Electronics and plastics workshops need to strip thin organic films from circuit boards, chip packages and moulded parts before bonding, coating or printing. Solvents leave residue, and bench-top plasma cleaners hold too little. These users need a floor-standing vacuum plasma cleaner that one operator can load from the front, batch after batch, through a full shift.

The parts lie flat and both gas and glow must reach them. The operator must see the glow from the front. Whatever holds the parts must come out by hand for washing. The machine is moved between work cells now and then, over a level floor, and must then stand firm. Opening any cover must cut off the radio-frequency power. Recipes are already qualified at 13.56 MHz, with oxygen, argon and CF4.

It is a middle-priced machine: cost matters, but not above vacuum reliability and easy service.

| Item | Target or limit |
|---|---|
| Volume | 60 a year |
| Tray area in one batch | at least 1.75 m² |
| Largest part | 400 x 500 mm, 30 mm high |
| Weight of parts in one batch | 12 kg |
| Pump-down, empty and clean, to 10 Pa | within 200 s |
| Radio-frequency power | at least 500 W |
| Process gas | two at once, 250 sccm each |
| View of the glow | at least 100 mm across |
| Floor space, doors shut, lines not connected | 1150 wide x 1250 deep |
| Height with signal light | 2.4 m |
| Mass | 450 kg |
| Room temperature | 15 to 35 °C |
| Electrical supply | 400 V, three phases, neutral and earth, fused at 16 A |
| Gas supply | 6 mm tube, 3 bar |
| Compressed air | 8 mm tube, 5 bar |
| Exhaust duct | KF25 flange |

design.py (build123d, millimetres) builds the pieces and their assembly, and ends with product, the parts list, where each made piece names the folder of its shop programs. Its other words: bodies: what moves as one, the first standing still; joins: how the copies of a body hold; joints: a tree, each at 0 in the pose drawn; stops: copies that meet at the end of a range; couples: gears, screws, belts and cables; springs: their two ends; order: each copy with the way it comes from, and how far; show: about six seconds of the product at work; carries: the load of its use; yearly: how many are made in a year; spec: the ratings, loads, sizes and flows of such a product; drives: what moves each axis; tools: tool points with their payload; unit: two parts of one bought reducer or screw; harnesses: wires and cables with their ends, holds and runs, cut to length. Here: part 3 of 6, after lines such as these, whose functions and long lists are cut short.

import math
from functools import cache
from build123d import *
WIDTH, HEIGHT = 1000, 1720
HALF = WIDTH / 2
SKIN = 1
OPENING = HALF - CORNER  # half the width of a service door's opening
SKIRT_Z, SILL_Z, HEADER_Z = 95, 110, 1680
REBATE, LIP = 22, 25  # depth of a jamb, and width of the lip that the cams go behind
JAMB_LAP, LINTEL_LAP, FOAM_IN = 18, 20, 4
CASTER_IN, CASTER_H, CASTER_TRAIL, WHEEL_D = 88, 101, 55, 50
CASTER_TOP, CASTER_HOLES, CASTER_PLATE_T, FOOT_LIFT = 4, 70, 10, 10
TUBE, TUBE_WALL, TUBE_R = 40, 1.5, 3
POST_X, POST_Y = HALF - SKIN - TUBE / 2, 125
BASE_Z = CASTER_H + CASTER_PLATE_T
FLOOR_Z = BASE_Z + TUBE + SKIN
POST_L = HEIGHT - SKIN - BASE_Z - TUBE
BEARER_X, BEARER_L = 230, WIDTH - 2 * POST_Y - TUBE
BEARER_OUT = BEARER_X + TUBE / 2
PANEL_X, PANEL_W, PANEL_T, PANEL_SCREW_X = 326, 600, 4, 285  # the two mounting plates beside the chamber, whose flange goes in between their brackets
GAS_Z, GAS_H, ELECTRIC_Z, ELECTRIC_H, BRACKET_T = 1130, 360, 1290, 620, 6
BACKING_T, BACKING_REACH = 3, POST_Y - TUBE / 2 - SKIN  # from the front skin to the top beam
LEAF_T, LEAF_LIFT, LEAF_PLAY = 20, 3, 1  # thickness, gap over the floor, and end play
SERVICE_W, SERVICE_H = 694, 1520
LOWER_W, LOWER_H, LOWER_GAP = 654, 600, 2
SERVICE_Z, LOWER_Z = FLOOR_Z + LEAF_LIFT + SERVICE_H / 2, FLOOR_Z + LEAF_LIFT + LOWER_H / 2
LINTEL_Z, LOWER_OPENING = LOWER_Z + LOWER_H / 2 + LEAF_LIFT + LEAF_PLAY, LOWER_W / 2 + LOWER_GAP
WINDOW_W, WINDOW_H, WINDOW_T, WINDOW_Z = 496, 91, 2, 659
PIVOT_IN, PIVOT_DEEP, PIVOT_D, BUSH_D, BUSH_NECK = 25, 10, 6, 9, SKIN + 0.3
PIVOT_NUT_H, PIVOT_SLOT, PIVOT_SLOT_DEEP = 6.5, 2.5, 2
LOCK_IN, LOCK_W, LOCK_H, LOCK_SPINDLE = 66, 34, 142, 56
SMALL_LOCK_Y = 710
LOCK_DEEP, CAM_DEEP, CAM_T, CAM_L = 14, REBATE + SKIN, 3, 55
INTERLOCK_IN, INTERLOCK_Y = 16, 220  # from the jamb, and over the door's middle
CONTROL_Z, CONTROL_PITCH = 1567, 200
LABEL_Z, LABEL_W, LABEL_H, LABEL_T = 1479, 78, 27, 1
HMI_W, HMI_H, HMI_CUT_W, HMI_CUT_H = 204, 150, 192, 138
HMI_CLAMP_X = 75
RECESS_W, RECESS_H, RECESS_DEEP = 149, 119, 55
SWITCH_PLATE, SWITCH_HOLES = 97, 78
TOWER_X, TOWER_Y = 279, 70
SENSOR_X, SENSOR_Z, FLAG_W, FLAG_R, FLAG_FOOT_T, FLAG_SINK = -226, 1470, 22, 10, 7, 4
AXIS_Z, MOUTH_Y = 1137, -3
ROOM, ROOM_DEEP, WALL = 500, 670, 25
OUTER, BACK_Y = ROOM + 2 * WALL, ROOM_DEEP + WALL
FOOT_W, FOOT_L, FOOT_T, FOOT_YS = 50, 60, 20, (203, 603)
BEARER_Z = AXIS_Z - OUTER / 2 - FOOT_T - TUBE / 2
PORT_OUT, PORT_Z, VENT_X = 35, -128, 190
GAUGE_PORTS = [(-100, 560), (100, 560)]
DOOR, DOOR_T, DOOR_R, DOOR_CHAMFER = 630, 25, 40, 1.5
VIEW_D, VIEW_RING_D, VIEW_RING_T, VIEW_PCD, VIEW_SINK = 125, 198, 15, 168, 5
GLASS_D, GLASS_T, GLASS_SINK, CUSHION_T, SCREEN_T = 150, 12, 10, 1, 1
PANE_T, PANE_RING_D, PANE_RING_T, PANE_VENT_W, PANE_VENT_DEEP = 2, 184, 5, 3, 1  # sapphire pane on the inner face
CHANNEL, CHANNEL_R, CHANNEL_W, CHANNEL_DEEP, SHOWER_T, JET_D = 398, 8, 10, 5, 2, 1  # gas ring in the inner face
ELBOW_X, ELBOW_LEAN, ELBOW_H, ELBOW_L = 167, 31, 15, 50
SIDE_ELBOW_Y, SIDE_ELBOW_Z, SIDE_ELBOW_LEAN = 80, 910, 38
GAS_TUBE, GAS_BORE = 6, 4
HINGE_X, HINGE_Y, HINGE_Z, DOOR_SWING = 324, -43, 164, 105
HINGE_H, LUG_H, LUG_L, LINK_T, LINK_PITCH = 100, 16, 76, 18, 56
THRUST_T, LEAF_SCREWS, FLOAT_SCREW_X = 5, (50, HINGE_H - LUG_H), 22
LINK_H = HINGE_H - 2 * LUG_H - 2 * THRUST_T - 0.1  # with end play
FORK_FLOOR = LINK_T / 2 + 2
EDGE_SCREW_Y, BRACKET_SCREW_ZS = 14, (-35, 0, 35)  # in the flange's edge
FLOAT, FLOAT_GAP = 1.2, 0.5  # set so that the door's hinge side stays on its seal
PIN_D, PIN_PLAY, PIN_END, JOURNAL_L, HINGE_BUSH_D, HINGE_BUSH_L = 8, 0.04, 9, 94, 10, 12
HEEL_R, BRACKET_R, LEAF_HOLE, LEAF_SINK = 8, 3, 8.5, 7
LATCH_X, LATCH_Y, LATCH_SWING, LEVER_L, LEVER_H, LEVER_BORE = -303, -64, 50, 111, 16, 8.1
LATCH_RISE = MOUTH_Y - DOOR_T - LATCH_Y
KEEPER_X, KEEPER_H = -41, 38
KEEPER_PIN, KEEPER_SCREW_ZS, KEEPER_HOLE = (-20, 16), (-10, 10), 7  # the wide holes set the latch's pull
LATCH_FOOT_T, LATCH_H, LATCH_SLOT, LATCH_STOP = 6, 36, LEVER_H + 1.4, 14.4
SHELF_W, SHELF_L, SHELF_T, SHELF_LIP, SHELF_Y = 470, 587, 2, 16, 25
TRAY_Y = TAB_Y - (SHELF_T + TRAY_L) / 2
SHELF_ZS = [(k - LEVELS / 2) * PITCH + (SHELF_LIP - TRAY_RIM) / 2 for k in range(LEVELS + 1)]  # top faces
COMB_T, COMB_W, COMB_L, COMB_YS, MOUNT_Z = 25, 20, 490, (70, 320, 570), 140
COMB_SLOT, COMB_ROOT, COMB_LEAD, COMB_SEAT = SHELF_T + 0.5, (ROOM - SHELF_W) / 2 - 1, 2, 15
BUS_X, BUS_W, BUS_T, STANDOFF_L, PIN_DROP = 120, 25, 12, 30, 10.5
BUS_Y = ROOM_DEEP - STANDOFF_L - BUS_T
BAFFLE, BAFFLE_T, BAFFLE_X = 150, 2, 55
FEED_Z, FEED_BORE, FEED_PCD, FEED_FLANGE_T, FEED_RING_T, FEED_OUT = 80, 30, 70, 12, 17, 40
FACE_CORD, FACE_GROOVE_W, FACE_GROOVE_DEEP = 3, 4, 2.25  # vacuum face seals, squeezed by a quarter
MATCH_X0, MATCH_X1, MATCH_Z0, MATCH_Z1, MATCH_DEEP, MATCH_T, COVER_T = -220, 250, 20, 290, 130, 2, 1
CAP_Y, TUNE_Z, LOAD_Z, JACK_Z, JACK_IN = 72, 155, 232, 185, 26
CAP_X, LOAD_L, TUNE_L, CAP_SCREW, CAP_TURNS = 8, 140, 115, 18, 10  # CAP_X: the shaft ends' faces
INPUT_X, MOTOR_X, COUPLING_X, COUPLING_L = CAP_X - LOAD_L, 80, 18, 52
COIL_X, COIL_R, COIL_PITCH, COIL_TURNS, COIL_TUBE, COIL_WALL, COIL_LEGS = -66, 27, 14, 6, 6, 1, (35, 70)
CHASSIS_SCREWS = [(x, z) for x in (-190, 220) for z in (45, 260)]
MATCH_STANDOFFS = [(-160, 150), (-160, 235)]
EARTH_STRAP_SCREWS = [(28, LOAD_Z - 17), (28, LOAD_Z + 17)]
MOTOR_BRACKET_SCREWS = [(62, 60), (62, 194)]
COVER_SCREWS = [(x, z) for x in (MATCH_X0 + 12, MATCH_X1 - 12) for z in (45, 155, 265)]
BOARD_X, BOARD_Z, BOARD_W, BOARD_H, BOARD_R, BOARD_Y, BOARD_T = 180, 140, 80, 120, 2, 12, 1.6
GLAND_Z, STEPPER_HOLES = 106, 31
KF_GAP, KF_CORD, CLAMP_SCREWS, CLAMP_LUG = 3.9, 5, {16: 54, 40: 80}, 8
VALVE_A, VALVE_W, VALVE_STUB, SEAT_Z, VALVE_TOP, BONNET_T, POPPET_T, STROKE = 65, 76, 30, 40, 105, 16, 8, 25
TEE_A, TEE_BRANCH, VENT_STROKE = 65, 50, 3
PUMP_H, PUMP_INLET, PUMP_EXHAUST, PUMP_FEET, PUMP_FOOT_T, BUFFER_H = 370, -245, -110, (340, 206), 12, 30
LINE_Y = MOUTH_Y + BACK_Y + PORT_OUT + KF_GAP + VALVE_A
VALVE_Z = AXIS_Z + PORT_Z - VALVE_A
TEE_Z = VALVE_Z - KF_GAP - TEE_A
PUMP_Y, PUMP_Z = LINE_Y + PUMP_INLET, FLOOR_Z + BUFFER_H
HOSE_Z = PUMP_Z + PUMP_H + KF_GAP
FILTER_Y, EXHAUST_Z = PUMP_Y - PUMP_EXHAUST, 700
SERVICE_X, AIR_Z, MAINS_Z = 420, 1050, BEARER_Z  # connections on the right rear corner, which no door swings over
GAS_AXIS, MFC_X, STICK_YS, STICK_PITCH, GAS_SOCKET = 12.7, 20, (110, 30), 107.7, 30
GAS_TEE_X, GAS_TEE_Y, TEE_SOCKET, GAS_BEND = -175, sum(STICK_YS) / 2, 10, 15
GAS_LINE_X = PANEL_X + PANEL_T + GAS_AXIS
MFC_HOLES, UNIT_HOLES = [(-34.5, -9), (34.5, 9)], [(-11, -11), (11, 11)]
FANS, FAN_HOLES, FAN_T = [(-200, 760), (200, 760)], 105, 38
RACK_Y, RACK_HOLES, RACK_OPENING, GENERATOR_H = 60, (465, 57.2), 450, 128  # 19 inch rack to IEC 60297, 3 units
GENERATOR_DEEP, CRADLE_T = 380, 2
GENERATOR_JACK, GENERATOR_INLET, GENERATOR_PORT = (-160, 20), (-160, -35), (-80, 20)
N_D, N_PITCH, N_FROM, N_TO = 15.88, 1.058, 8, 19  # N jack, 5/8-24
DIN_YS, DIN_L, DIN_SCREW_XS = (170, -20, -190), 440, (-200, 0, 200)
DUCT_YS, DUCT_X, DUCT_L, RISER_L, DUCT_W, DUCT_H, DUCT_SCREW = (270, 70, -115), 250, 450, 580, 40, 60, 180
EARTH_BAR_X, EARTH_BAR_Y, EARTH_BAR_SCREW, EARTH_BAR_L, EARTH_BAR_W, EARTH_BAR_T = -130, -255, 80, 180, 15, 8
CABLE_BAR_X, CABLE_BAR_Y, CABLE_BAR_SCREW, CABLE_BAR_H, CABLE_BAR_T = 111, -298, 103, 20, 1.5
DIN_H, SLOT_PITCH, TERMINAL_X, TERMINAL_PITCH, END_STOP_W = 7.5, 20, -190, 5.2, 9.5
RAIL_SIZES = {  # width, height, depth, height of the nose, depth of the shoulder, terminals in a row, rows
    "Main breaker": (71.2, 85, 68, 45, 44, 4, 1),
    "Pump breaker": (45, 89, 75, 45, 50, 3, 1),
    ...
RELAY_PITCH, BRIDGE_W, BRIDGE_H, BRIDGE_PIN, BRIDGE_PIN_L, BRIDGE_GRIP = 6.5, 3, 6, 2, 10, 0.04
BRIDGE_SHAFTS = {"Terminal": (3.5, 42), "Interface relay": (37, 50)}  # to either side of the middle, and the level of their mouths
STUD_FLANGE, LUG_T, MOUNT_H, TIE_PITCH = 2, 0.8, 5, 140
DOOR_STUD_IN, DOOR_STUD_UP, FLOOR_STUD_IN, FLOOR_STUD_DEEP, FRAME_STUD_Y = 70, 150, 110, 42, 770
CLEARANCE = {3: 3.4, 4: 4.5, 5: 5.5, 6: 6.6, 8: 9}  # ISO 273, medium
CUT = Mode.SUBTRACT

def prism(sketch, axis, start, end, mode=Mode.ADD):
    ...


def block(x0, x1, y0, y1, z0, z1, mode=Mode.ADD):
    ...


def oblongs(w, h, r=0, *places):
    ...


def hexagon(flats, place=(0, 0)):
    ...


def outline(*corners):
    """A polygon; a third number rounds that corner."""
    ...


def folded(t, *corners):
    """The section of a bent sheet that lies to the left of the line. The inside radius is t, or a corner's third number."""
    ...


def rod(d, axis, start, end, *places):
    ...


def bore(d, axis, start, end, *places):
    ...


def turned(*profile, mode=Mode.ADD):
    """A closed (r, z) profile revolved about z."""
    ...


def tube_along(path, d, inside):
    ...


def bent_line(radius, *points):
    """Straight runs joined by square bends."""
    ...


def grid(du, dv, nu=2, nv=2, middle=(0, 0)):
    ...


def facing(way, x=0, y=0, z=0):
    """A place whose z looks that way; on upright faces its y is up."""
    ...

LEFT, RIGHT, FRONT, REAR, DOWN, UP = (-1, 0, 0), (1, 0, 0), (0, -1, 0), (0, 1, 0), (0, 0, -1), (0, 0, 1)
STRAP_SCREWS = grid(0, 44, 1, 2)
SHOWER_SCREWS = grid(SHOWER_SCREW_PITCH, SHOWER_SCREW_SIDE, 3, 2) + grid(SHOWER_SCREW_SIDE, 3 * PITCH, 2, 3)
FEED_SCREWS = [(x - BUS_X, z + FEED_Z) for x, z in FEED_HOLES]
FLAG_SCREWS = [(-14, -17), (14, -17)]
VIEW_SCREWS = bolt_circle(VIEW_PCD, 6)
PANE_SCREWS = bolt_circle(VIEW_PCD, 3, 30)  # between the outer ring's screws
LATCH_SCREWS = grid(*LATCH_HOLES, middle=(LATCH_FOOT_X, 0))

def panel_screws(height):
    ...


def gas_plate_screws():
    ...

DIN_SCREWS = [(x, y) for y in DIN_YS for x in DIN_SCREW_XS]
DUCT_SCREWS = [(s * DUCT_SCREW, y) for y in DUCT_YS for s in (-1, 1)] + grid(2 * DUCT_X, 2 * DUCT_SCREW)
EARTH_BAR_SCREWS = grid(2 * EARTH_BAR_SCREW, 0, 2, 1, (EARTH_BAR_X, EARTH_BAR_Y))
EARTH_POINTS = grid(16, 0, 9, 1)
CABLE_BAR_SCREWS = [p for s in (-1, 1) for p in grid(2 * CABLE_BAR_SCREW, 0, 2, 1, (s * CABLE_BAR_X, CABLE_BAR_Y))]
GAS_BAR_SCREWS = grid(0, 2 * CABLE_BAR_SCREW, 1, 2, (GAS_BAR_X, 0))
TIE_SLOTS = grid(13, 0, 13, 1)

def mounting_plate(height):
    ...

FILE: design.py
def make_gas_plate():
    with BuildPart() as plate:
        mounting_plate(GAS_H)
        bore(CLEARANCE[4], "Z", -PANEL_T, 0, *gas_plate_screws())
        bore(4, "Z", -PANEL_T, 0, *GAS_BAR_SCREWS)
    return plate.part


def make_flow_controller():  # 1/4 face seal, male, 124 over the beads
    axis = (0, GAS_AXIS)
    with BuildPart() as controller:
        block(-40, 40, -19, 19, 0, 29.4)
        prism(outline((-39, 29.4), (39, 29.4), (39, 119, 4), (-39, 119, 4)), "Y", -18.5, 18.5)
        block(-45, -39, -6, 6, 75, 106)  # socket
        rod(11.9, "X", -61.6, 61.6, axis)
        rod(8.4, "X", -62, 62, axis)
        for s in (-1, 1):
            rod(14.29, "X", s * 47, s * 57.2, axis)
        bore(4.6, "X", -62, 62, axis)
        bore(4, "Z", 0, 7, *MFC_HOLES)
    return controller.part


def gas_unit_body():
    """A female 1/4 face seal at -x, a compression fitting for 6 mm tube at +x."""
    axis = (0, GAS_AXIS)
    block(-17, 17, -17, 17, 0, 26)
    rod(9, "X", -38, 30, axis)
    prism(hexagon(19.05, axis), "X", -57.7, -37.1)
    prism(hexagon(14, axis), "X", GAS_SOCKET - 2, GAS_SOCKET + 12)
    bore(14.29, "X", -57.7, -45, axis)
    bore(6, "X", GAS_SOCKET, GAS_SOCKET + 12, axis)
    bore(4, "X", -45, GAS_SOCKET, axis)
    bore(4, "Z", 0, 7, *UNIT_HOLES)


def make_gas_regulator():
    with BuildPart() as regulator:
        gas_unit_body()
        turned((0, 26), (20, 26), (20, 48), (11, 62), (11, 78), (19, 78), (19, 100, 4), (0, 100))
    return regulator.part


def make_gas_valve():
    with BuildPart() as valve:
        gas_unit_body()
        prism(oblongs(30, 30, 5), "Z", 26, 64)
        block(-11, 11, 15, 32, 36, 58)  # socket
    return valve.part


def make_gas_tee():
    end = TEE_SOCKET + 12
    with BuildPart() as tee:
        block(-7, 7, -8, 8, -7, 7)
        prism(hexagon(13), "Y", -end, end)
        prism(hexagon(13), "X", -end, -7)
        bore(4.2, "Y", -end, end)
        bore(4, "X", -end, 0)
        for axis, s in (("Y", 1), ("Y", -1), ("X", -1)):
            bore(6, axis, s * TEE_SOCKET, s * end)
    return tee.part


def gas_tube(*points):
    with BuildPart() as tube:
        tube_along(bent_line(GAS_BEND, *points), GAS_TUBE, GAS_BORE)
    return tube.part


INLET_TUBE_Y = HALF + MFC_X + STICK_PITCH + GAS_SOCKET
BRANCH_TUBE_X = MFC_X - STICK_PITCH - GAS_SOCKET
INLET_STEP, INLET_RUN, BRANCH_RUN = SERVICE_X - GAS_LINE_X, WIDTH - 14 - INLET_TUBE_Y, GAS_TEE_X - BRANCH_TUBE_X
INLET_TUBE = [(0, 0, 0), (0, INLET_RUN - 70, 0), (INLET_STEP, INLET_RUN - 70, 0), (INLET_STEP, INLET_RUN, 0)]
BRANCH_TUBE = [(0, 0, 0), (BRANCH_RUN, 0, 0), (BRANCH_RUN, GAS_TEE_Y + TEE_SOCKET - STICK_YS[0], 0)]


def make_inlet_tube():
    return gas_tube(*INLET_TUBE)


def make_branch_tube():
    return gas_tube(*BRANCH_TUBE)


def make_bulkhead(thread, tube):
    with BuildPart() as union:
        prism(hexagon(thread + 5), "Z", 0, 5)
        rod(thread, "Z", -26, 20)
        bore(tube - 2, "Z", -26, 20)
        bore(tube, "Z", -26, -14)
        bore(tube, "Z", 8, 20)
    return union.part


def air_unit_body(w, h, depth):
    """A block with a push-in fitting at each side."""
    block(-w / 2, w / 2, -h / 2, h / 2, 0, depth)
    rod(13, "X", -w / 2 - 18, w / 2 + 18, (0, 20))
    bore(4, "X", -w / 2 - 18, w / 2 + 18, (0, 20))
    bore(4, "Z", 0, 7, *UNIT_HOLES)


def make_air_regulator():
    with BuildPart() as regulator:
        air_unit_body(40, 40, 42)
        rod(34, "Y", -90, -20, (0, 21))  # bowl
        rod(28, "Y", 20, 60, (0, 21))  # knob
        rod(38, "Z", 42, 62)  # gauge
    return regulator.part


def make_air_switch():
    with BuildPart() as switch:
        air_unit_body(32, 32, 55)
    return switch.part


def make_pilot_valve():
    with BuildPart() as valve:
        air_unit_body(32, 44, 30)
        prism(oblongs(26, 24, 3, (0, 16)), "Y", 22, 66)  # coil
        rod(11, "Y", -40, -22, (0, 20))  # exhaust silencer
    return valve.part


# ---------------------------------------------------------------- electrics


def make_generator():
    """The back of its 19 inch front plate lies on z = 0."""
    with BuildPart() as generator:
        prism(oblongs(482.6, 132.5, 2), "Z", 0, 3)
        block(-215, 215, -GENERATOR_H / 2, GENERATOR_H / 2, -GENERATOR_DEEP, 0)
        bore(7, "Z", 0, 3, *grid(*RACK_HOLES))
        prism(oblongs(150, 50, 2, (-70, 0)), "Z", 3, 5)  # display
        rod(12, "Z", 3, 7, *grid(26, 26, 3, 2, (70, 0)))
        rod(30, "Z", 3, 18, (150, 0))
        for x in (-200, 200):
            prism(folded(6, (45, 3), (45, 28), (-45, 28), (-45, 3)), "X", x - 4, x + 4)  # handles
        rod(N_D, "Z", -GENERATOR_DEEP - N_TO, -GENERATOR_DEEP, GENERATOR_JACK)
        bore(100, "Z", -GENERATOR_DEEP, 4 - GENERATOR_DEEP, (40, 0))  # fan
        prism(oblongs(25.5, 17.5, 2, GENERATOR_INLET), "Z", -GENERATOR_DEEP, 17 - GENERATOR_DEEP, CUT)  # IEC 60320 C14
        prism(Pos(GENERATOR_INLET) * oblongs(2, 4, 0, (-7, -2), (0, 2), (7, -2)), "Z", 1 - GENERATOR_DEEP, 17 - GENERATOR_DEEP)
        prism(oblongs(25.3, 8.4, 2, GENERATOR_PORT), "Z", -GENERATOR_DEEP, 6 - GENERATOR_DEEP, CUT)  # D-sub 15
    return generator.part


def make_electrical_plate():
    with BuildPart() as plate:
        mounting_plate(ELECTRIC_H)
        bore(4, "Z", -PANEL_T, 0, *DIN_SCREWS, *DUCT_SCREWS, *EARTH_BAR_SCREWS, *CABLE_BAR_SCREWS)
    return plate.part


def make_din_rail():  # EN 60715, 35 x 7.5
    half = [(13.5, 0), (13.5, DIN_H - 1), (17.5, DIN_H - 1), (17.5, DIN_H), (12.5, DIN_H), (12.5, 1)]
    with BuildPart() as rail:
        prism(outline(*half, *[(-y, z) for y, z in half[::-1]]), "X", -DIN_L / 2, DIN_L / 2)
        bore(CLEARANCE[4], "Z", 0, 1, *[(x, 0) for x in DIN_SCREW_XS])
    return rail.part


def make_duct(length, crossings=()):
    """Its walls are broken out where other ducts meet it."""
    with BuildPart() as duct:
        block(-length / 2, length / 2, -DUCT_W / 2, DUCT_W / 2, 0, DUCT_H)
        block(-length / 2, length / 2, 1.5 - DUCT_W / 2, DUCT_W / 2 - 1.5, 2, DUCT_H, CUT)
        prism(oblongs(8, DUCT_H, 0, *grid(SLOT_PITCH, 0, length // SLOT_PITCH - 1, 1, (0, DUCT_H / 2 + 12))), "Y", -DUCT_W, DUCT_W, CUT)
        for x in crossings:
            block(x - DUCT_W / 2 - 1, x + DUCT_W / 2 + 1, -DUCT_W, DUCT_W, 2, DUCT_H, CUT)
        prism(oblongs(1.2, 2.6, 0, *grid(DUCT_W, 0, 2, 1, (0, DUCT_H - 3.75))), "X", -length / 2, length / 2, CUT)  # for the lid's barbs
        bore(CLEARANCE[4], "Z", 0, 2, (-DUCT_SCREW, 0), (DUCT_SCREW, 0))
    return duct.part


def make_duct_lid(length):
    with BuildPart() as lid:
        block(-length / 2, length / 2, -DUCT_W / 2 - 1.2, DUCT_W / 2 + 1.2, DUCT_H - 5, DUCT_H + 1.5)
        block(-length / 2, length / 2, -DUCT_W / 2, DUCT_W / 2, DUCT_H - 2.5, DUCT_H, CUT)
        block(-length / 2, length / 2, 0.5 - DUCT_W / 2, DUCT_W / 2 - 0.5, 0, DUCT_H, CUT)
    return lid.part


def make_earth_bar():
    with BuildPart() as bar:
        prism(oblongs(EARTH_BAR_L, EARTH_BAR_W), "Z", 0, EARTH_BAR_T)
        bore(CLEARANCE[4], "Z", 0, EARTH_BAR_T, (-EARTH_BAR_SCREW, 0), (EARTH_BAR_SCREW, 0))
        bore(5, "Z", 0, EARTH_BAR_T, *EARTH_POINTS)
    return bar.part


def make_cable_bar():  # the field cables are tied to it under their terminals
    t, foot, bridge = CABLE_BAR_T, CABLE_BAR_SCREW + 7, CABLE_BAR_SCREW - 11
    with BuildPart() as bar:
        prism(folded(t, (-foot, 0), (-bridge, 0), (-bridge, CABLE_BAR_H - t), (bridge, CABLE_BAR_H - t), (bridge, 0), (foot, 0)), "Y", -9, 9)
        prism(oblongs(5, 8, 1, *TIE_SLOTS), "Z", CABLE_BAR_H - t, CABLE_BAR_H, CUT)
        bore(CLEARANCE[4], "Z", 0, t, (-CABLE_BAR_SCREW, 0), (CABLE_BAR_SCREW, 0))
    return bar.part


def rail_housing(w, h, depth, nose, shoulder):
    """It clips on a 35 mm rail whose face is z = 0."""
    block(-w / 2, w / 2, -h / 2, h / 2, -5.5, shoulder)
    block(-w / 2, w / 2, -nose / 2, nose / 2, shoulder, depth)
    block(-w, w, -16.9, 16.9, -5.5, 0, CUT)
    block(-w, w, -17.55, 17.55, -1.05, 0, CUT)


def mouths(name):
    """(x, z) of a rail device's terminals, alike above and below."""
    w, *_, shoulder, poles, rows = RAIL_SIZES[name]
    return grid(w / poles, 12, poles, rows, (0, min(32, shoulder - 14)))


def make_rail_device(name):
    w, h, depth, nose, shoulder, poles, _ = RAIL_SIZES[name]
    clear = min(0.75 * w / poles, 9)
    with BuildPart() as device:
        rail_housing(w, h, depth, nose, shoulder)
        for s in (-1, 1):
            prism(oblongs(clear, 7, 0, *mouths(name)), "Y", s * (h / 2 - 6), s * h / 2, CUT)
        if "breaker" in name:
            block(2 - w / 2, w / 2 - 2, 2, 9, depth, depth + 7)  # toggle
        if name in BRIDGE_SHAFTS:
            y, top = BRIDGE_SHAFTS[name]
            prism(oblongs(w, BRIDGE_W + 0.4, 0, (0, -y), (0, y)), "Z", top - BRIDGE_H, top, CUT)
            socket = BRIDGE_PIN - BRIDGE_GRIP
            prism(oblongs(socket, socket, 0, (0, -y), (0, y)), "Z", top - BRIDGE_H - BRIDGE_PIN_L - 1, top, CUT)
    return device.part


def make_bridge(pitch, poles):
    """A comb that joins neighbours on a rail. It keeps the pins of these poles; the others are broken off."""
    with BuildPart() as bridge:
        block(poles[0] * pitch - BRIDGE_PIN, poles[-1] * pitch + BRIDGE_PIN, -BRIDGE_W / 2, BRIDGE_W / 2, -BRIDGE_H, 0)
        prism(oblongs(BRIDGE_PIN, BRIDGE_PIN, 0, *[(k * pitch, 0) for k in poles]), "Z", -BRIDGE_H - BRIDGE_PIN_L, -BRIDGE_H)
    return bridge.part


def make_end_stop():
    with BuildPart() as stop:
        rail_housing(END_STOP_W, 46, 28, 24, 16)
    return stop.part


def make_tie_mount():
    with BuildPart() as mount:
        prism(oblongs(28, 28), "Z", 0, 1.5)
        prism(oblongs(10, 10), "Z", 1.5, MOUNT_H)
        block(-2.6, 2.6, -5, 5, 1.5, MOUNT_H - 1.5, CUT)
    return mount.part


def make_earth_stud():
    """Its flange is capped while the cabinet is coated, and takes the lug."""
    with BuildPart() as stud:
        turned((0, 0), (6.5, 0), (6.5, STUD_FLANGE), (3, STUD_FLANGE), (3, 13.5), (2.5, 14), (0, 14))
    return stud.part


def make_earth_nut():  # DIN 6923 M6
    with BuildPart() as nut:
        turned((0, 0), (7.1, 0), (7.1, 1.1), (4.9, 2), (0, 2))
        prism(hexagon(10), "Z", 0, 6)
        bore(6, "Z", 0, 6)
    return nut.part


def make_fan():
    with BuildPart() as fan:
        prism(oblongs(120, 120, 6), "Z", -FAN_T, 0)
        bore(115, "Z", -FAN_T, 0)
        bore(4.4, "Z", -FAN_T, 0, *grid(FAN_HOLES, FAN_HOLES))
        rod(48, "Z", -FAN_T, -3)
        prism(oblongs(118, 2, 0, *grid(0, 10, 1, 9)), "Z", -FAN_T, 2 - FAN_T)  # finger guard
        with Locations((0, 0, -18)):
            with PolarLocations(37, 7):
                Box(34, 30, 1.5, rotation=(45, 0, 0))
    return fan.part


def make_gland(thread, cable):
    with BuildPart() as gland:
        prism(hexagon(thread + 4), "Z", 0, 5)
        turned((0, -10), (thread / 2, -10), (thread / 2, 8), (thread / 2 + 2, 8), (thread / 2 + 2, thread + 2, 4), (0, thread + 2))
        bore(cable, "Z", -10, thread + 2)
    return gland.part


# ---------------------------------------------------------------- standard parts


def make_cap_screw(d, length):  # ISO 4762
    head, key = {3: (5.5, 2.5), 4: (7, 3), 5: (8.5, 4), 6: (10, 5), 8: (13, 6)}[d]
    with BuildPart() as screw:
        turned((0, -length), (d / 2, -length), (d / 2, 0), (head / 2, 0), (head / 2, 0.9 * d), (head / 2 - 0.1 * d, d), (0, d))
        prism(hexagon(key), "Z", 0.45 * d, d, CUT)
    return screw.part


def make_vented_screw(d, length):  # ISO 4762, drilled through so that blind holes trap no gas
    with BuildPart() as screw:
        add(make_cap_screw(d, length))
        bore(0.2 * d, "Z", -length, d)
    return screw.part


def make_button_screw(d, length):  # ISO 7380
    r, high, key = {4: (3.8, 2.2, 2.5), 5: (4.75, 2.75, 3), 6: (5.25, 3.3, 4)}[d]
    with BuildPart() as screw:
        turned((0, -length), (d / 2, -length), (d / 2, 0), (r, 0), (r, 0.15 * high), (0.8 * r, 0.65 * high), (0.48 * r, high), (0, high))
        prism(hexagon(key), "Z", 0.3 * high, high, CUT)
    return screw.part


def make_flange_screw(length):  # ISO 7380-2 M8
    with BuildPart() as screw:
        turned((0, -length), (4, -length), (4, 0), (8.9, 0), (8.9, 1.5), (6.9, 1.5), (5.5, 3.2), (3.4, 4.4), (0, 4.4))
        prism(hexagon(5), "Z", 1.2, 4.4, CUT)
    return screw.part


def make_set_screw(d, length):  # ISO 4026
    with BuildPart() as screw:
        turned((0, -length), (d / 2 - 0.6, -length), (d / 2, 0.6 - length), (d / 2, 0), (0, 0))
        prism(hexagon(d / 2), "Z", -0.4 * length, 0, CUT)
    return screw.part


def make_nut(d, flats, height):
    with BuildPart() as nut:
        prism(hexagon(flats), "Z", 0, height)
        bore(d, "Z", 0, height)
    return nut.part


def make_locking_nut(d, flats, body, height):  # ISO 7040 and ISO 10511, with a nylon insert
    with BuildPart() as nut:
        prism(hexagon(flats), "Z", 0, body)
        turned((0, body), (0.47 * flats, body), (0.4 * flats, height), (0, height))
        bore(d, "Z", 0, height)
    return nut.part


def make_weld_nut(d, flats, height):  # DIN 928
    with BuildPart() as nut:
        prism(oblongs(flats, flats), "Z", 0, height)
        chamfer(nut.edges().filter_by(Axis.Z), 1)
        bore(d, "Z", 0, height)
    return nut.part


def make_dome_nut():  # DIN 1587 M8
    with BuildPart() as nut:
        prism(hexagon(13), "Z", 0, 6.4)
        turned((0, 6.4), (6.15, 6.4), (6.15, 16, 6), (0, 16))
        bore(8, "Z", 0, 9.6)
    return nut.part


def make_clinch_nut(d, shank, body, height):
    with BuildPart() as nut:
        turned((d / 2, -0.9), (shank / 2, -0.9), (shank / 2, 0), (body / 2, 0), (body / 2, height), (d / 2, height))
    return nut.part


def make_dowel(d, length):  # ISO 2338
    with BuildPart() as dowel:
        rod(d, "Z", 0, length)
        chamfer(dowel.edges().filter_by(GeomType.CIRCLE), d / 10)
    return dowel.part


def make_o_ring(inside, cord):
    with BuildPart() as ring:
        Torus((inside + cord) / 2, cord / 2)
    return ring.part


# ---------------------------------------------------------------- circuit
# 400 V, three phases, neutral and earth, 16 A, go by the main switch and the main breaker to the pump, the generator and the 24 V supply.
# Emergency stop and door interlocks lie in both channels of the safety relay, which drops the contactors and the process valves.
# The vacuum switch feeds the generator's interlock input, so there is no RF in a vented chamber, whatever the PLC does.

FIELD = {  # in the order of the terminals: kind, diameter, and each core's net with its pin at the far end
    "mains": ("5x2.5 cable", 14, {"L1": 1, "L2": 2, "L3": 3, "N": 4, "PE": 5}),
    "earth link": ("2.5 mm2", 3.7, {"PE": 1}),
    "pump": ("4x1.5 cable", 8.2, {"U": 1, "V": 2, "W": 3, "PE": 4}),
    "generator supply": ("3x1.5 cable", 7.1, {"GEN_L": 1, "GEN_N": 2, "PE": 3}),
    "supply earth": ("1.5 mm2", 3, {"0V": 1}),
    "chamber vent": ("2x0.5 cable", 4.8, {"VENT1": 1, "0V": 2}),
    "match": ("7x0.34 screened cable", 7, {"+24V": 1, "0V": 2, "RF_ON": 3, "MATCHED": 4, "FORWARD": 5, "REFLECTED": 6, "RF_RETURN": 7}),
    "line vent": ("2x0.5 cable", 4.8, {"VENT2": 1, "0V": 2}),
    "generator control": ("7x0.34 screened cable", 7, {"REFLECTED": 2, "FORWARD": 3, "RF_ON": 4, "RF_SET": 5, "RF_RETURN": 6, "0V": 9, "VACUUM_OK": 11}),
    "fan 1": ("2x0.5 cable", 4.8, {"+24V": 1, "0V": 2}),
    "vacuum switch": ("2x0.5 cable", 4.8, {"+24V": 1, "VACUUM_OK": 4}),
    "fan 2": ("2x0.5 cable", 4.8, {"+24V": 1, "0V": 2}),
    "gauge": ("4x0.25 screened cable", 5.3, {"+24V": 1, "0V": 2, "PRESSURE": 3, "GAUGE_RETURN": 5}),
    "air switch": ("2x0.5 cable", 4.8, {"+24V": 1, "AIR_OK": 2}),
    "gas valve 1": ("2x0.5 cable", 4.8, {"GAS1": 1, "0V": 2}),
    "flow 1": ("5x0.25 screened cable", 5.7, {"FLOW1": 2, "SET1": 3, "0V": 4, "+24V": 7, "GAS_RETURN": 8}),
    "flow 2": ("5x0.25 screened cable", 5.7, {"FLOW2": 2, "SET2": 3, "0V": 4, "+24V": 7, "GAS_RETURN": 8}),
    "gas valve 2": ("2x0.5 cable", 4.8, {"GAS2": 1, "0V": 2}),
    "pilot valve": ("2x0.5 cable", 4.8, {"PILOT": 1, "0V": 2}),
    "door sensor": ("3x0.25 cable", 4.3, {"+24V": 1, "0V": 2, "DOOR_SHUT": 3}),
    "panel supply": ("2x0.5 cable", 4.8, {"+24V": 1, "0V": 2}),
    "panel data": ("2x0.25 screened twisted pair cable", 4.7, {"RS485_A": 7, "RS485_B": 8}),
    "tower": ("4x0.34 cable", 5.2, {"RED": 1, "0V": 2, "AMBER": 3, "GREEN": 4}),
    "safety loop": ("0.5 mm2", 3.4, {"S11": 1, "S12": 2, "S21": 3, "S22": 4}),
}
STRIP = [(cable, net) for cable, (*_, cores) in FIELD.items() for net in cores]
SWITCHED = ["SAFE_24V VENT1", "SAFE_24V GAS1", "SAFE_24V GAS2", "SAFE_24V PILOT", "+24V VENT2", "+24V RED", "+24V AMBER", "+24V GREEN"]
COMMONS = ("+24V", "0V", "SAFE_24V")  # wired to the first terminal and the first relay that take them; plug-in bridges carry them on
SUPPLY_POLES, RETURN_POLES = ([k for k, (_, net) in enumerate(STRIP) if net == common] for common in COMMONS[:2])
RAIL_NETS = {  # on the upper and the lower terminals, from the left; a dash is a free one
    "Main breaker-1": ("1L1 1L2 1L3 1N", "2L1 2L2 2L3 2N"),
    "Pump breaker-1": ("2L1 2L2 2L3", "3L1 3L2 3L3"),
    "Generator breaker-1": ("2L2 2N", "4L 4N"),
    "Control breaker-1": ("2L3", "6L"),
    "Control breaker-2": ("+24V_OUT", "+24V"),
    "Phase relay-1": ("3L1 3L2 3L3", "+24V PHASES_OK"),
    "Contactor-1": ("3L1 3L2 3L3 S33 PUMP_ON", "U V W MIRROR1 0V"),
    "Contactor-2": ("4L 4N - MIRROR1 SAFE_24V", "5L 5N - MIRROR2 0V"),
    "Contactor-3": ("5L 5N - MIRROR2 SAFE_OK", "GEN_L GEN_N - S34 0V"),
    "Power supply-1": ("6L 2N PE", "+24V_OUT - 0V"),
    "PLC-1": ("+24V 0V - SAFE_24V PUMP_ON RF_ON +24V Q1 Q2 Q3 Q4 Q5 Q6 Q7 Q8", "RS485_A RS485_B - - 0V SAFE_OK DOOR_SHUT VACUUM_OK AIR_OK PHASES_OK MATCHED"),
    "Analogue module-1": ("+24V 0V", "FORWARD REFLECTED RF_RETURN RF_SET PRESSURE GAUGE_RETURN"),
    "Analogue module-2": ("+24V 0V", "FLOW1 FLOW2 GAS_RETURN SET1 SET2"),
    "Safety relay-1": ("+24V S11 S21 S33 +24V SAFE_24V", "0V S12 S22 S34 +24V SAFE_OK"),
    **{f"Interface relay-{n}": (f"Q{n} 0V", contact) for n, contact in enumerate(SWITCHED, 1)},
}
MAINS_NETS = {net: rating for nets, rating in (  # mm2 and amps
    ("L1 L2 L3 N 1L1 1L2 1L3 1N 2L1 2L2 2L3 2N", (2.5, 7.4)), ("PE", (2.5, 0)), ("3L1 3L2 3L3 U V W", (1.5, 2.6)), ("4L 4N 5L 5N GEN_L GEN_N", (1.5, 4.8)), ("6L", (1.5, 0.6)),
) for net in nets.split()}
CONTROL_AMPS = {"+24V_OUT": 3.8, "+24V": 3.8, "0V": 3.8, "SAFE_24V": 1, "VENT1": 0.33, "VENT2": 0.33, "GAS1": 0.17, "GAS2": 0.17, "PILOT": 0.13, "PUMP_ON": 0.17, "SAFE_OK": 0.17}
SUPPLY_AMPS = {"match": 0.7, "fan 1": 0.38, "fan 2": 0.38, "flow 1": 0.17, "flow 2": 0.17, "panel supply": 0.25, "tower": 0.13}
SIGNAL_AMPS = 0.05


# ---------------------------------------------------------------- places

CHAMBER = Pos(0, MOUTH_Y, AXIS_Z)
BACK = CHAMBER * Pos(0, BACK_Y, 0)
DOOR_FACE = CHAMBER * facing(FRONT, y=-DOOR_T)
GLASS_SEAT = DOOR_FACE * Pos(0, 0, -GLASS_SINK)
FEED = BACK * facing(REAR, -BUS_X, 0, FEED_Z)
LATCH = Pos(LATCH_X, LATCH_Y, AXIS_Z)
HINGES = [Pos(HINGE_X, HINGE_Y, AXIS_Z + s * HINGE_Z) for s in (-1, 1)]
HINGE_PINS = HINGES + [h * Pos(-LINK_PITCH, 0, 0) for h in HINGES]  # two in the brackets, two in the door's lugs
VALVE = Pos(0, LINE_Y, VALVE_Z)
CYLINDER = VALVE * Pos(0, 0, VALVE_TOP + BONNET_T)
PUMP = Pos(0, PUMP_Y, PUMP_Z) * Rot(0, 0, -90)
GAS = facing(RIGHT, PANEL_X + PANEL_T, HALF, GAS_Z)
ELECTRIC = facing(LEFT, -PANEL_X - PANEL_T, HALF, ELECTRIC_Z)
HMI, STOP = facing(FRONT, -CONTROL_PITCH, 0, CONTROL_Z), facing(FRONT, 0, 0, CONTROL_Z)
SWITCH = facing(FRONT, CONTROL_PITCH, RECESS_DEEP, CONTROL_Z)
SENSOR = facing(FRONT, SENSOR_X, 0, SENSOR_Z)
TOWER = Pos(TOWER_X, TOWER_Y, HEIGHT)
RACK = facing(FRONT, 0, RACK_Y, WINDOW_Z)
DOOR_ELBOW = DOOR_FACE * Pos(ELBOW_X, -CHANNEL / 2) * Rot(0, 0, ELBOW_LEAN)
SIDE_ELBOW = facing(RIGHT, HALF, SIDE_ELBOW_Y, SIDE_ELBOW_Z) * Rot(0, 0, -SIDE_ELBOW_LEAN)
GAS_INLETS = [facing(REAR, SERVICE_X, WIDTH, GAS_Z + y) for y in STICK_YS]
AIR_INLET, EXHAUST = facing(REAR, SERVICE_X, WIDTH, AIR_Z), facing(REAR, SERVICE_X, WIDTH, EXHAUST_Z)
MAINS = facing(REAR, SERVICE_X, WIDTH, MAINS_Z)
RF_JACK, MATCH_GLAND = BACK * facing(LEFT, MATCH_X0, CAP_Y, JACK_Z), BACK * facing(RIGHT, MATCH_X1, CAP_Y, GLAND_Z)
CAPACITORS = [BACK * facing(RIGHT, CAP_X, CAP_Y, z) for z in (TUNE_Z, LOAD_Z)]
STEPPERS = [BACK * facing(LEFT, MOTOR_X, CAP_Y, z) for z in (TUNE_Z, LOAD_Z)]
COUPLINGS = [c * Pos(0, 0, COUPLING_X - CAP_X) for c in CAPACITORS]
BOARD = BACK * facing(REAR, BOARD_X, BOARD_Y, BOARD_Z)
CASTERS = [Pos(x, y, 0) for x, y in grid(WIDTH - 2 * CASTER_IN, WIDTH - 2 * CASTER_IN, middle=(0, HALF))]
SWIVELS = [c * Rot(0, 0, a) for c, a in zip(CASTERS, (-14, -35, -10, -10))]
SHELVES = [CHAMBER * Pos(0, SHELF_Y, z) for z in SHELF_ZS]
CONTACTS = [s * facing(REAR, -BUS_X if k % 2 else BUS_X, SHELF_L, -PIN_DROP) for k, s in enumerate(SHELVES)]
LEAVES = {  # place, width, height, hand
    "lower door": (facing(FRONT, 0, 0, LOWER_Z), LOWER_W, LOWER_H, 1),
    "left door": (facing(LEFT, -HALF, HALF, SERVICE_Z), SERVICE_W, SERVICE_H, -1),
    "right door": (facing(RIGHT, HALF, HALF, SERVICE_Z), SERVICE_W, SERVICE_H, 1),
    "rear door": (facing(REAR, 0, WIDTH, SERVICE_Z), SERVICE_W, SERVICE_H, 1),
}
FLUSH_LOCKS = [p * Pos(hand * (LOCK_IN - w / 2), 0) for p, w, h, hand in LEAVES.values()]
SPINDLES = [p * Pos(0, LOCK_SPINDLE) for p in FLUSH_LOCKS] + [p * Pos(0, s * SMALL_LOCK_Y) for p in FLUSH_LOCKS[1:] for s in (-1, 1)]
SPINDLE_DOORS = list(LEAVES) + [name for name in list(LEAVES)[1:] for _ in range(2)]
PIVOTS = [p * Pos(hand * (w / 2 - PIVOT_IN), s * (h / 2 - SKIN), -PIVOT_DEEP) * Rot(90 * s, 0, 0) for p, w, h, hand in LEAVES.values() for s in (-1, 1)]

JAMBS = [(p * Pos(-hand * half, 0, -REBATE), hand) for (p, w, h, hand), half in zip(LEAVES.values(), (LOWER_OPENING, OPENING, OPENING, OPENING))]
INTERLOCKS = [p * Pos(hand * INTERLOCK_IN, INTERLOCK_Y) for p, hand in JAMBS]
KF40_JOINTS = [  # the middle of each centering ring
    BACK * facing(REAR, 0, PORT_OUT + KF_GAP / 2, PORT_Z),
    *[Pos(0, y, z - KF_GAP / 2) * Rot(0, 0, 90) for y, z in ((LINE_Y, VALVE_Z), (LINE_Y, TEE_Z - TEE_A), (LINE_Y, HOSE_Z), (FILTER_Y, HOSE_Z))],
]
KF16_JOINTS = [
    BACK * facing(REAR, VENT_X, PORT_OUT + KF_GAP / 2, PORT_Z),
    facing(RIGHT, TEE_BRANCH + KF_GAP / 2, LINE_Y, TEE_Z),
    *[CHAMBER * Pos(x, y, OUTER / 2 + PORT_OUT + KF_GAP / 2) for x, y in GAUGE_PORTS],
]
DUCTS, RISERS = [ELECTRIC * Pos(0, y) for y in DUCT_YS], [ELECTRIC * Pos(s * DUCT_X, 0) * Rot(0, 0, 90) for s in (-1, 1)]
FLIP = Rot(180, 0, 0)


def on(place, points, z=0, turn=Location()):
    return [place * Pos(x, y, z) * turn for x, y in points]


def upright(place, way, points, y):
    return [place * facing(way, x, y, z) for x, z in points]


def behind(place, t=SKIN):
    return place * Pos(0, 0, -t) * FLIP


def both_ends(places, z):
    return [p * turn * Pos(0, 0, z) for p in places for turn in (FLIP, Location())]


def on_rail(row, x, count=1, pitch=0):
    return on(ELECTRIC, [(x + k * pitch, DIN_YS[row]) for k in range(count)], DIN_H)


def shafts(name, side, devices):
    y, top = BRIDGE_SHAFTS[name]
    return [place * Pos(0, side * y, top) for place in devices]


def spaced(first, last):
    """Even places for cable ties, about TIE_PITCH apart."""
    spans = round(abs(last - first) / TIE_PITCH)
    return [round(first + (last - first) * k / spans) for k in range(spans + 1)]


def seats(copy, out, along, *points):
    """Places on a copy's face for a cable that runs that way."""
    return [(copy, Location(Plane(p, x_dir=along, z_dir=out))) for p in points]


TERMINALS = on_rail(2, TERMINAL_X, len(STRIP), TERMINAL_PITCH)
RELAYS = on_rail(1, 90, len(SWITCHED), RELAY_PITCH)
EARTH_BAR = ELECTRIC * Pos(EARTH_BAR_X, EARTH_BAR_Y)
EARTH_LUGS = {name: EARTH_POINTS[k] for name, k in (("chamber", 0), ("frame", 1), ("earth link", 5), ("supply earth", 8))}
EARTH_STUDS = [  # on each cabinet door, on the floor beside its pivot, and on the frame
    *[behind(p * Pos(hand * (w / 2 - DOOR_STUD_IN), DOOR_STUD_UP - h / 2)) for p, w, h, hand in LEAVES.values()],
    *[p * facing(REAR, hand * (w / 2 - FLOOR_STUD_IN), -h / 2 - LEAF_LIFT, -FLOOR_STUD_DEEP) for p, w, h, hand in LEAVES.values()],
    facing(LEFT, -BEARER_OUT, FRAME_STUD_Y, BEARER_Z),
]
POST_IN, CEILING, CHAMBER_TOP = POST_X - TUBE / 2, HEIGHT - SKIN, AXIS_Z + OUTER / 2
TIE_MOUNTS = {
    "left post": seats("Post-1", RIGHT, UP, *[(-POST_IN, POST_Y, z) for z in spaced(1050, 1330)]),
    "bearer": seats("Bearer-1", LEFT, DOWN, *[(-BEARER_OUT, y, BEARER_Z) for y in (660, 620, 545)]),
    "front beam": seats("Cross beam-3", REAR, DOWN, (-390, POST_Y + TUBE / 2, BEARER_Z)),
    "chamber front": seats("Chamber top-1", UP, RIGHT, *[(x, 140, CHAMBER_TOP) for x in spaced(-225, 225)]),
    "right post up": seats("Post-3", LEFT, UP, (POST_IN, POST_Y, 1520)),
    "right post down": seats("Post-3", LEFT, DOWN, (POST_IN, POST_Y, 1250)),
    "chamber right": seats("Chamber top-1", UP, REAR, *[(240, y, CHAMBER_TOP) for y in spaced(300, 600)]),
    "rear post": seats("Post-4", LEFT, DOWN, *[(POST_IN, WIDTH - POST_Y, z) for z in spaced(1330, 1190)]),
    "chamber left": seats("Chamber side-1", LEFT, UP, *[(-OUTER / 2, 520, z) for z in spaced(1000, 1390)]),
    "roof middle": seats("Roof-1", DOWN, RIGHT, *[(x, 520, CEILING) for x in spaced(-210, 70)]),
    "roof left": seats("Roof-1", DOWN, FRONT, *[(-360, y, CEILING) for y in spaced(670, 280)]),
    "roof front": seats("Roof-1", DOWN, RIGHT, *[(x, 200, CEILING) for x in spaced(-270, 105)]),
    "gas plate": seats("Gas plate-1", LEFT, UP, *[(PANEL_X, MOUTH_Y + BACK_Y + CAP_Y, z) for z in spaced(1040, 1185)]),
    "gas plate edge": seats("Gas plate-1", RIGHT, DOWN, (PANEL_X + PANEL_T, 272, 968)),  # keeps the cylinder's hose off the edge
}
MOUNTS = [seat for row in TIE_MOUNTS.values() for seat in row]


AT = {
    # frame and skin
    "Base rail": [Pos(s * POST_X, HALF, BASE_Z + TUBE / 2) * Rot(0, 0, 90 - 90 * s) for s in (-1, 1)],
    "Cross beam": [Pos(0, y, z) for z in (BASE_Z + TUBE / 2, BEARER_Z, HEIGHT - SKIN - TUBE / 2) for y in (POST_Y, WIDTH - POST_Y)],
    "Pump beam": [Pos(0, PUMP_Y + s * PUMP_FEET[0] / 2, BASE_Z + TUBE / 2) for s in (-1, 1)],
    "Post": on(Pos(0, HALF), grid(2 * POST_X, WIDTH - 2 * POST_Y), BASE_Z + TUBE + POST_L / 2),
    "Bearer": [Pos(s * BEARER_X, HALF, BEARER_Z) for s in (-1, 1)],
    "Caster plate": [c * Pos(0, 0, CASTER_H) * Rot(0, 0, 180 * (c.position.X < 0)) for c in CASTERS],
    "Panel bracket": [p * Pos(x, y, -PANEL_T) * Rot(0, 0, 180 * (x < 0)) for p, h in ((ELECTRIC, ELECTRIC_H), (GAS, GAS_H)) for x, y in panel_screws(h)],
    "Stop backing": [Pos(0, SKIN, CONTROL_Z)],
    "Tower backing": [TOWER * Pos(0, 0, -SKIN)],
    "Generator cradle": [Pos(0, RACK_Y, WINDOW_Z)],
    "Front shell": [Location()],
    "Left corner": [Pos(-HALF, WIDTH)],
    "Right corner": [Pos(HALF, WIDTH)],
    "Floor pan": [Pos(0, HALF, FLOOR_Z)],
    "Roof": [Pos(0, HALF, HEIGHT)],
    "Lower jamb": [Pos(-LOWER_OPENING, 0, FLOOR_Z)],
    "Lintel": [Pos(0, 0, LINTEL_Z)],
    "Switch recess": [behind(SWITCH)],
    "Label plate": [facing(FRONT, x, 0, LABEL_Z) for x in (0, CONTROL_PITCH)],
    # casters
    "Caster top": CASTERS,
    **{f"Caster {part}": SWIVELS for part in ("body", "thumbwheel", "foot")},
    "Caster wheel": [c * facing(FRONT, -CASTER_TRAIL, 0, WHEEL_D / 2) for c in SWIVELS],
    "Caster screw": [p for c in CASTERS for p in on(c, grid(CASTER_HOLES, CASTER_HOLES), CASTER_H - CASTER_TOP, FLIP)],
    # cabinet doors
    "Lower door": [LEAVES["lower door"][0]],
    "Left door": [LEAVES["left door"][0]],
    "Service door": [LEAVES["right door"][0], LEAVES["rear door"][0]],
    "Window pane": [facing(FRONT, 0, 0, WINDOW_Z)],
    "Pivot nut": PIVOTS,
    "Pivot screw": [p * Pos(0, 0, PIVOT_NUT_H) for p in PIVOTS],
    "Pivot bush": [facing(way, p.position.X, p.position.Y, z) for p, top in zip(PIVOTS[::2], (LINTEL_Z, HEADER_Z, HEADER_Z, HEADER_Z)) for way, z in ((UP, FLOOR_Z), (DOWN, top))],
    **{f"Flush lock {part}": FLUSH_LOCKS for part in ("housing", "button")},
    "Flush lock handle": SPINDLES[:4],
    "Lock strap": [p * Pos(0, 0, -SKIN) for p in FLUSH_LOCKS],
    "Lock strap screw": [q for p in FLUSH_LOCKS for q in on(p, STRAP_SCREWS, -LOCK_DEEP - SKIN, FLIP)],
    **{f"Small lock {part}": SPINDLES[4:] for part in ("body", "insert")},
    "Small lock nut": [behind(p) for p in SPINDLES[4:]],
    "Lock cam": [p * Pos(0, 0, -CAM_DEEP) * Rot(0, 0, 90 + 90 * LEAVES[door][3]) for p, door in zip(SPINDLES, SPINDLE_DOORS)],
    "Cam screw": [behind(p, CAM_DEEP + CAM_T) for p in SPINDLES],
    "Short foam strip": [p * Pos(hand * FOAM_IN, 0) for p, hand in JAMBS[:1]],
    "Long foam strip": [p * Pos(hand * FOAM_IN, 0) for p, hand in JAMBS[1:]],
    "Interlock switch": INTERLOCKS,
    "Interlock nut": [p * Rot(0, 0, 30) for p in INTERLOCKS],
    # controls
    **{name: [HMI] for name in ("Touch panel", "Touch panel glass", "Touch panel display")},
    "Touch panel clamp": [HMI * Rot(0, 0, a) * Pos(x, (HMI_CUT_H - 1) / 2) for a in (0, 180) for x in (-HMI_CLAMP_X, HMI_CLAMP_X)],
    **{f"Stop {part}": [STOP] for part in ("guard", "body", "head", "contacts")},
    "Stop nut": [behind(STOP, SKIN + BACKING_T)],
    **{f"Main switch {part}": [SWITCH] for part in ("plate", "knob")},
    "Main switch body": [SWITCH * Pos(0, 0, -SKIN)],
    "Main switch screw": on(SWITCH, grid(SWITCH_HOLES, SWITCH_HOLES), 12),
    **{f"Tower {part}": [TOWER] for part in ("stem", "lens", "cap")},
    "Tower nut": [behind(TOWER, SKIN + BACKING_T)],
    "Door sensor": [SENSOR],
    "Sensor nut": [SENSOR, behind(SENSOR)],
    # chamber
    "Chamber flange": [CHAMBER],
    "Chamber side": [CHAMBER * Rot(0, a, 0) * Pos(ROOM / 2, 0) for a in (180, 0)],
    "Chamber bottom": [CHAMBER * Pos(0, 0, -ROOM / 2)],
    "Chamber top": [CHAMBER * Pos(0, 0, ROOM / 2)],
    "Chamber back": [BACK],
    "Chamber foot": [CHAMBER * Pos(s * BEARER_X, y, -OUTER / 2) for s in (-1, 1) for y in FOOT_YS],
    "Chamber bolt": [facing(DOWN, s * BEARER_X, MOUTH_Y + y, BEARER_Z + TUBE / 2 - TUBE_WALL) for s in (-1, 1) for y in FOOT_YS],
    "Pump port": [behind(KF40_JOINTS[0], KF_GAP / 2)],
    "Small port": [behind(KF16_JOINTS[k], KF_GAP / 2) for k in (0, 2, 3)],
    # electrodes
    "Comb": [CHAMBER * Pos(s * ROOM / 2, y) * Rot(0, 0, 90 - 90 * s) for s in (-1, 1) for y in COMB_YS],
    "Comb screw": [CHAMBER * facing((-s, 0, 0), s * (ROOM / 2 - COMB_SEAT), y, z) for s in (-1, 1) for y in COMB_YS for z in (-MOUNT_Z, MOUNT_Z)],
    "Electrode": SHELVES,
    "Tray": [s * Pos(0, TRAY_Y) * FLIP for s in SHELVES[:-1]],
    "Contact pin": CONTACTS,
    "Contact nut": [behind(p, SHELF_T) for p in CONTACTS],
    "Contact socket": [p * Pos(0, 0, BUS_Y - SHELF_Y - SHELF_L) * FLIP for p in CONTACTS],
    "Live bar": [CHAMBER * Pos(-BUS_X, BUS_Y)],
    "Return bar": [CHAMBER * Pos(BUS_X, BUS_Y)],
    "Ceramic standoff": upright(CHAMBER, FRONT, [(-BUS_X, -MOUNT_Z), (-BUS_X, MOUNT_Z)], ROOM_DEEP) + upright(BACK, REAR, MATCH_STANDOFFS, MATCH_T),
    "Spacer": upright(CHAMBER, FRONT, [(BUS_X, -MOUNT_Z), (BUS_X, MOUNT_Z), (-BAFFLE_X, PORT_Z), (BAFFLE_X, PORT_Z)], ROOM_DEEP),
    "Live bar screw": upright(CHAMBER, FRONT, [(-BUS_X, z) for z in (-MOUNT_Z, FEED_Z, MOUNT_Z)], BUS_Y),
    "Return bar screw": upright(CHAMBER, FRONT, [(BUS_X, -MOUNT_Z), (BUS_X, MOUNT_Z)], BUS_Y),
    "Pump baffle": upright(CHAMBER, FRONT, [(0, PORT_Z)], ROOM_DEEP - STANDOFF_L),
    "Baffle screw": upright(CHAMBER, FRONT, [(-BAFFLE_X, PORT_Z), (BAFFLE_X, PORT_Z)], ROOM_DEEP - STANDOFF_L - BAFFLE_T),
    **{f"Feed {part}": [FEED] for part in ("insulator", "rod", "ring")},
    "Feed wall O-ring": [FEED * Pos(0, 0, -FACE_GROOVE_DEEP / 2)],
    "Feed rod O-ring": [FEED * Pos(0, 0, FEED_FLANGE_T - FACE_GROOVE_DEEP / 2)],
    "Feed screw": upright(BACK, REAR, FEED_SCREWS, FEED_RING_T),
    "Feed shim": [FEED * Pos(0, 0, -WALL - STANDOFF_L)],
    # chamber door
    "Chamber door": [CHAMBER],
    "Door seal": [CHAMBER],
    "RF gasket": [CHAMBER],
    "Shower plate": [CHAMBER * facing(REAR)],
    "Shower screw": upright(CHAMBER, REAR, SHOWER_SCREWS + PANE_SCREWS, SHOWER_T),
    "Viewport O-ring": [GLASS_SEAT * Pos(0, 0, -0.5)],
    "Viewport cushion": [GLASS_SEAT, CHAMBER * facing(REAR, y=PANE_T)],
    "Viewport liner": [GLASS_SEAT],
    "Viewport glass": [GLASS_SEAT * Pos(0, 0, CUSHION_T)],
    "Viewport screen": [GLASS_SEAT * Pos(0, 0, CUSHION_T + GLASS_T)],
    "Viewport ring": [DOOR_FACE],
    "Viewport screw": on(DOOR_FACE, VIEW_SCREWS, VIEW_RING_T - VIEW_SINK),
    "Sapphire pane": [CHAMBER * facing(REAR)],
    "Pane ring": [CHAMBER * facing(REAR)],
    "Sensor flag": [CHAMBER * Pos(SENSOR_X, 0, DOOR / 2)],
    "Flag screw": on(CHAMBER * Pos(SENSOR_X, 0), FLAG_SCREWS, DOOR / 2 + FLAG_FOOT_T - FLAG_SINK),
    "Door elbow": [DOOR_ELBOW],
    "Hinge bracket": HINGES,
    "Bracket screw": [CHAMBER * facing(RIGHT, HINGE_X + LINK_T / 2, EDGE_SCREW_Y, s * HINGE_Z + z) for s in (-1, 1) for z in BRACKET_SCREW_ZS],
    "Hinge link": HINGES,
    "Hinge bush": both_ends(HINGE_PINS, LINK_H / 2 - HINGE_BUSH_L),
    "Float screw": [p * facing(FRONT, s * FLOAT_SCREW_X, FORK_FLOOR - FLOAT_GAP - 16) for p in HINGE_PINS[2:] for s in (-1, 1)],
    "Hinge leaf": HINGE_PINS[2:],
    "Leaf screw": [q for p in HINGE_PINS[2:] for q in upright(p, FRONT, grid(*LEAF_SCREWS), LEAF_SINK - LINK_T / 2)],
    "Thrust bearing": both_ends(HINGE_PINS, HINGE_H / 2 - LUG_H - THRUST_T),
    "Hinge pin": HINGE_PINS,
    "Dome nut": both_ends(HINGE_PINS, HINGE_H / 2),
    **{f"Latch {part}": [LATCH] for part in ("base", "lever", "keeper")},
    "Latch pin": [LATCH * Pos(0, 0, -LATCH_H / 2)],
    "Latch wave washer": both_ends([LATCH], LEVER_H / 2),
    "Latch screw": upright(LATCH, FRONT, LATCH_SCREWS, LATCH_RISE - LATCH_FOOT_T),
    "Keeper pin": on(LATCH, [KEEPER_PIN], -LATCH_H / 2),
    "Keeper screw": [CHAMBER * facing(LEFT, LATCH_X + KEEPER_X, EDGE_SCREW_Y, z) for z in KEEPER_SCREW_ZS],
    # matching unit
    **{name: [BACK] for name in ("Match chassis", "Match cover", "Earth strap", "Tune strap", "Feed strap", "Motor bracket", "Input strap")},
    "Chassis screw": upright(BACK, REAR, CHASSIS_SCREWS, MATCH_T),
    "Cover nut": upright(BACK, FRONT, COVER_SCREWS, MATCH_DEEP - MATCH_T),
    "Cover screw": upright(BACK, REAR, COVER_SCREWS, MATCH_DEEP + COVER_T),
    "Strap screw": upright(BACK, REAR, MATCH_STANDOFFS, STANDOFF_L + 2 * MATCH_T) + [FEED * Pos(0, 0, FEED_OUT + MATCH_T), behind(CAPACITORS[1], LOAD_L + MATCH_T)],
    "Match foot screw": upright(BACK, REAR, EARTH_STRAP_SCREWS + MOTOR_BRACKET_SCREWS, 2 * MATCH_T),
    "Tune capacitor": CAPACITORS[:1],
    "Load capacitor": CAPACITORS[1:],
    "Tune shaft": CAPACITORS[:1],
    "Load shaft": CAPACITORS[1:],
    "Capacitor spacer": [CAPACITORS[0] * Pos(0, 0, -LOAD_L)],
    "Spacer screw": [behind(CAPACITORS[0], LOAD_L + MATCH_T)],
    "Capacitor screw": [q for p in CAPACITORS for q in on(p, grid(0, 2 * CAP_SCREW, 1, 2), MATCH_T)],
    "Match coil": [BACK * Location(Plane((COIL_X, FEED_OUT + MATCH_T + COIL_TUBE / 2 + COIL_R, FEED_Z), x_dir=FRONT, z_dir=RIGHT))],
    "Input link": [behind(RF_JACK, JACK_IN)],
    "Link screw": [BACK * facing(RIGHT, INPUT_X, CAP_Y, JACK_Z)],
    "RF jack": [RF_JACK],
    "Jack nut": [behind(RF_JACK, MATCH_T)],
    "Stepper": STEPPERS,
    "Stepper shaft": STEPPERS,
    "Stepper screw": [q for p in STEPPERS for q in on(p, grid(STEPPER_HOLES, STEPPER_HOLES), MATCH_T)],
    "Coupling": COUPLINGS,
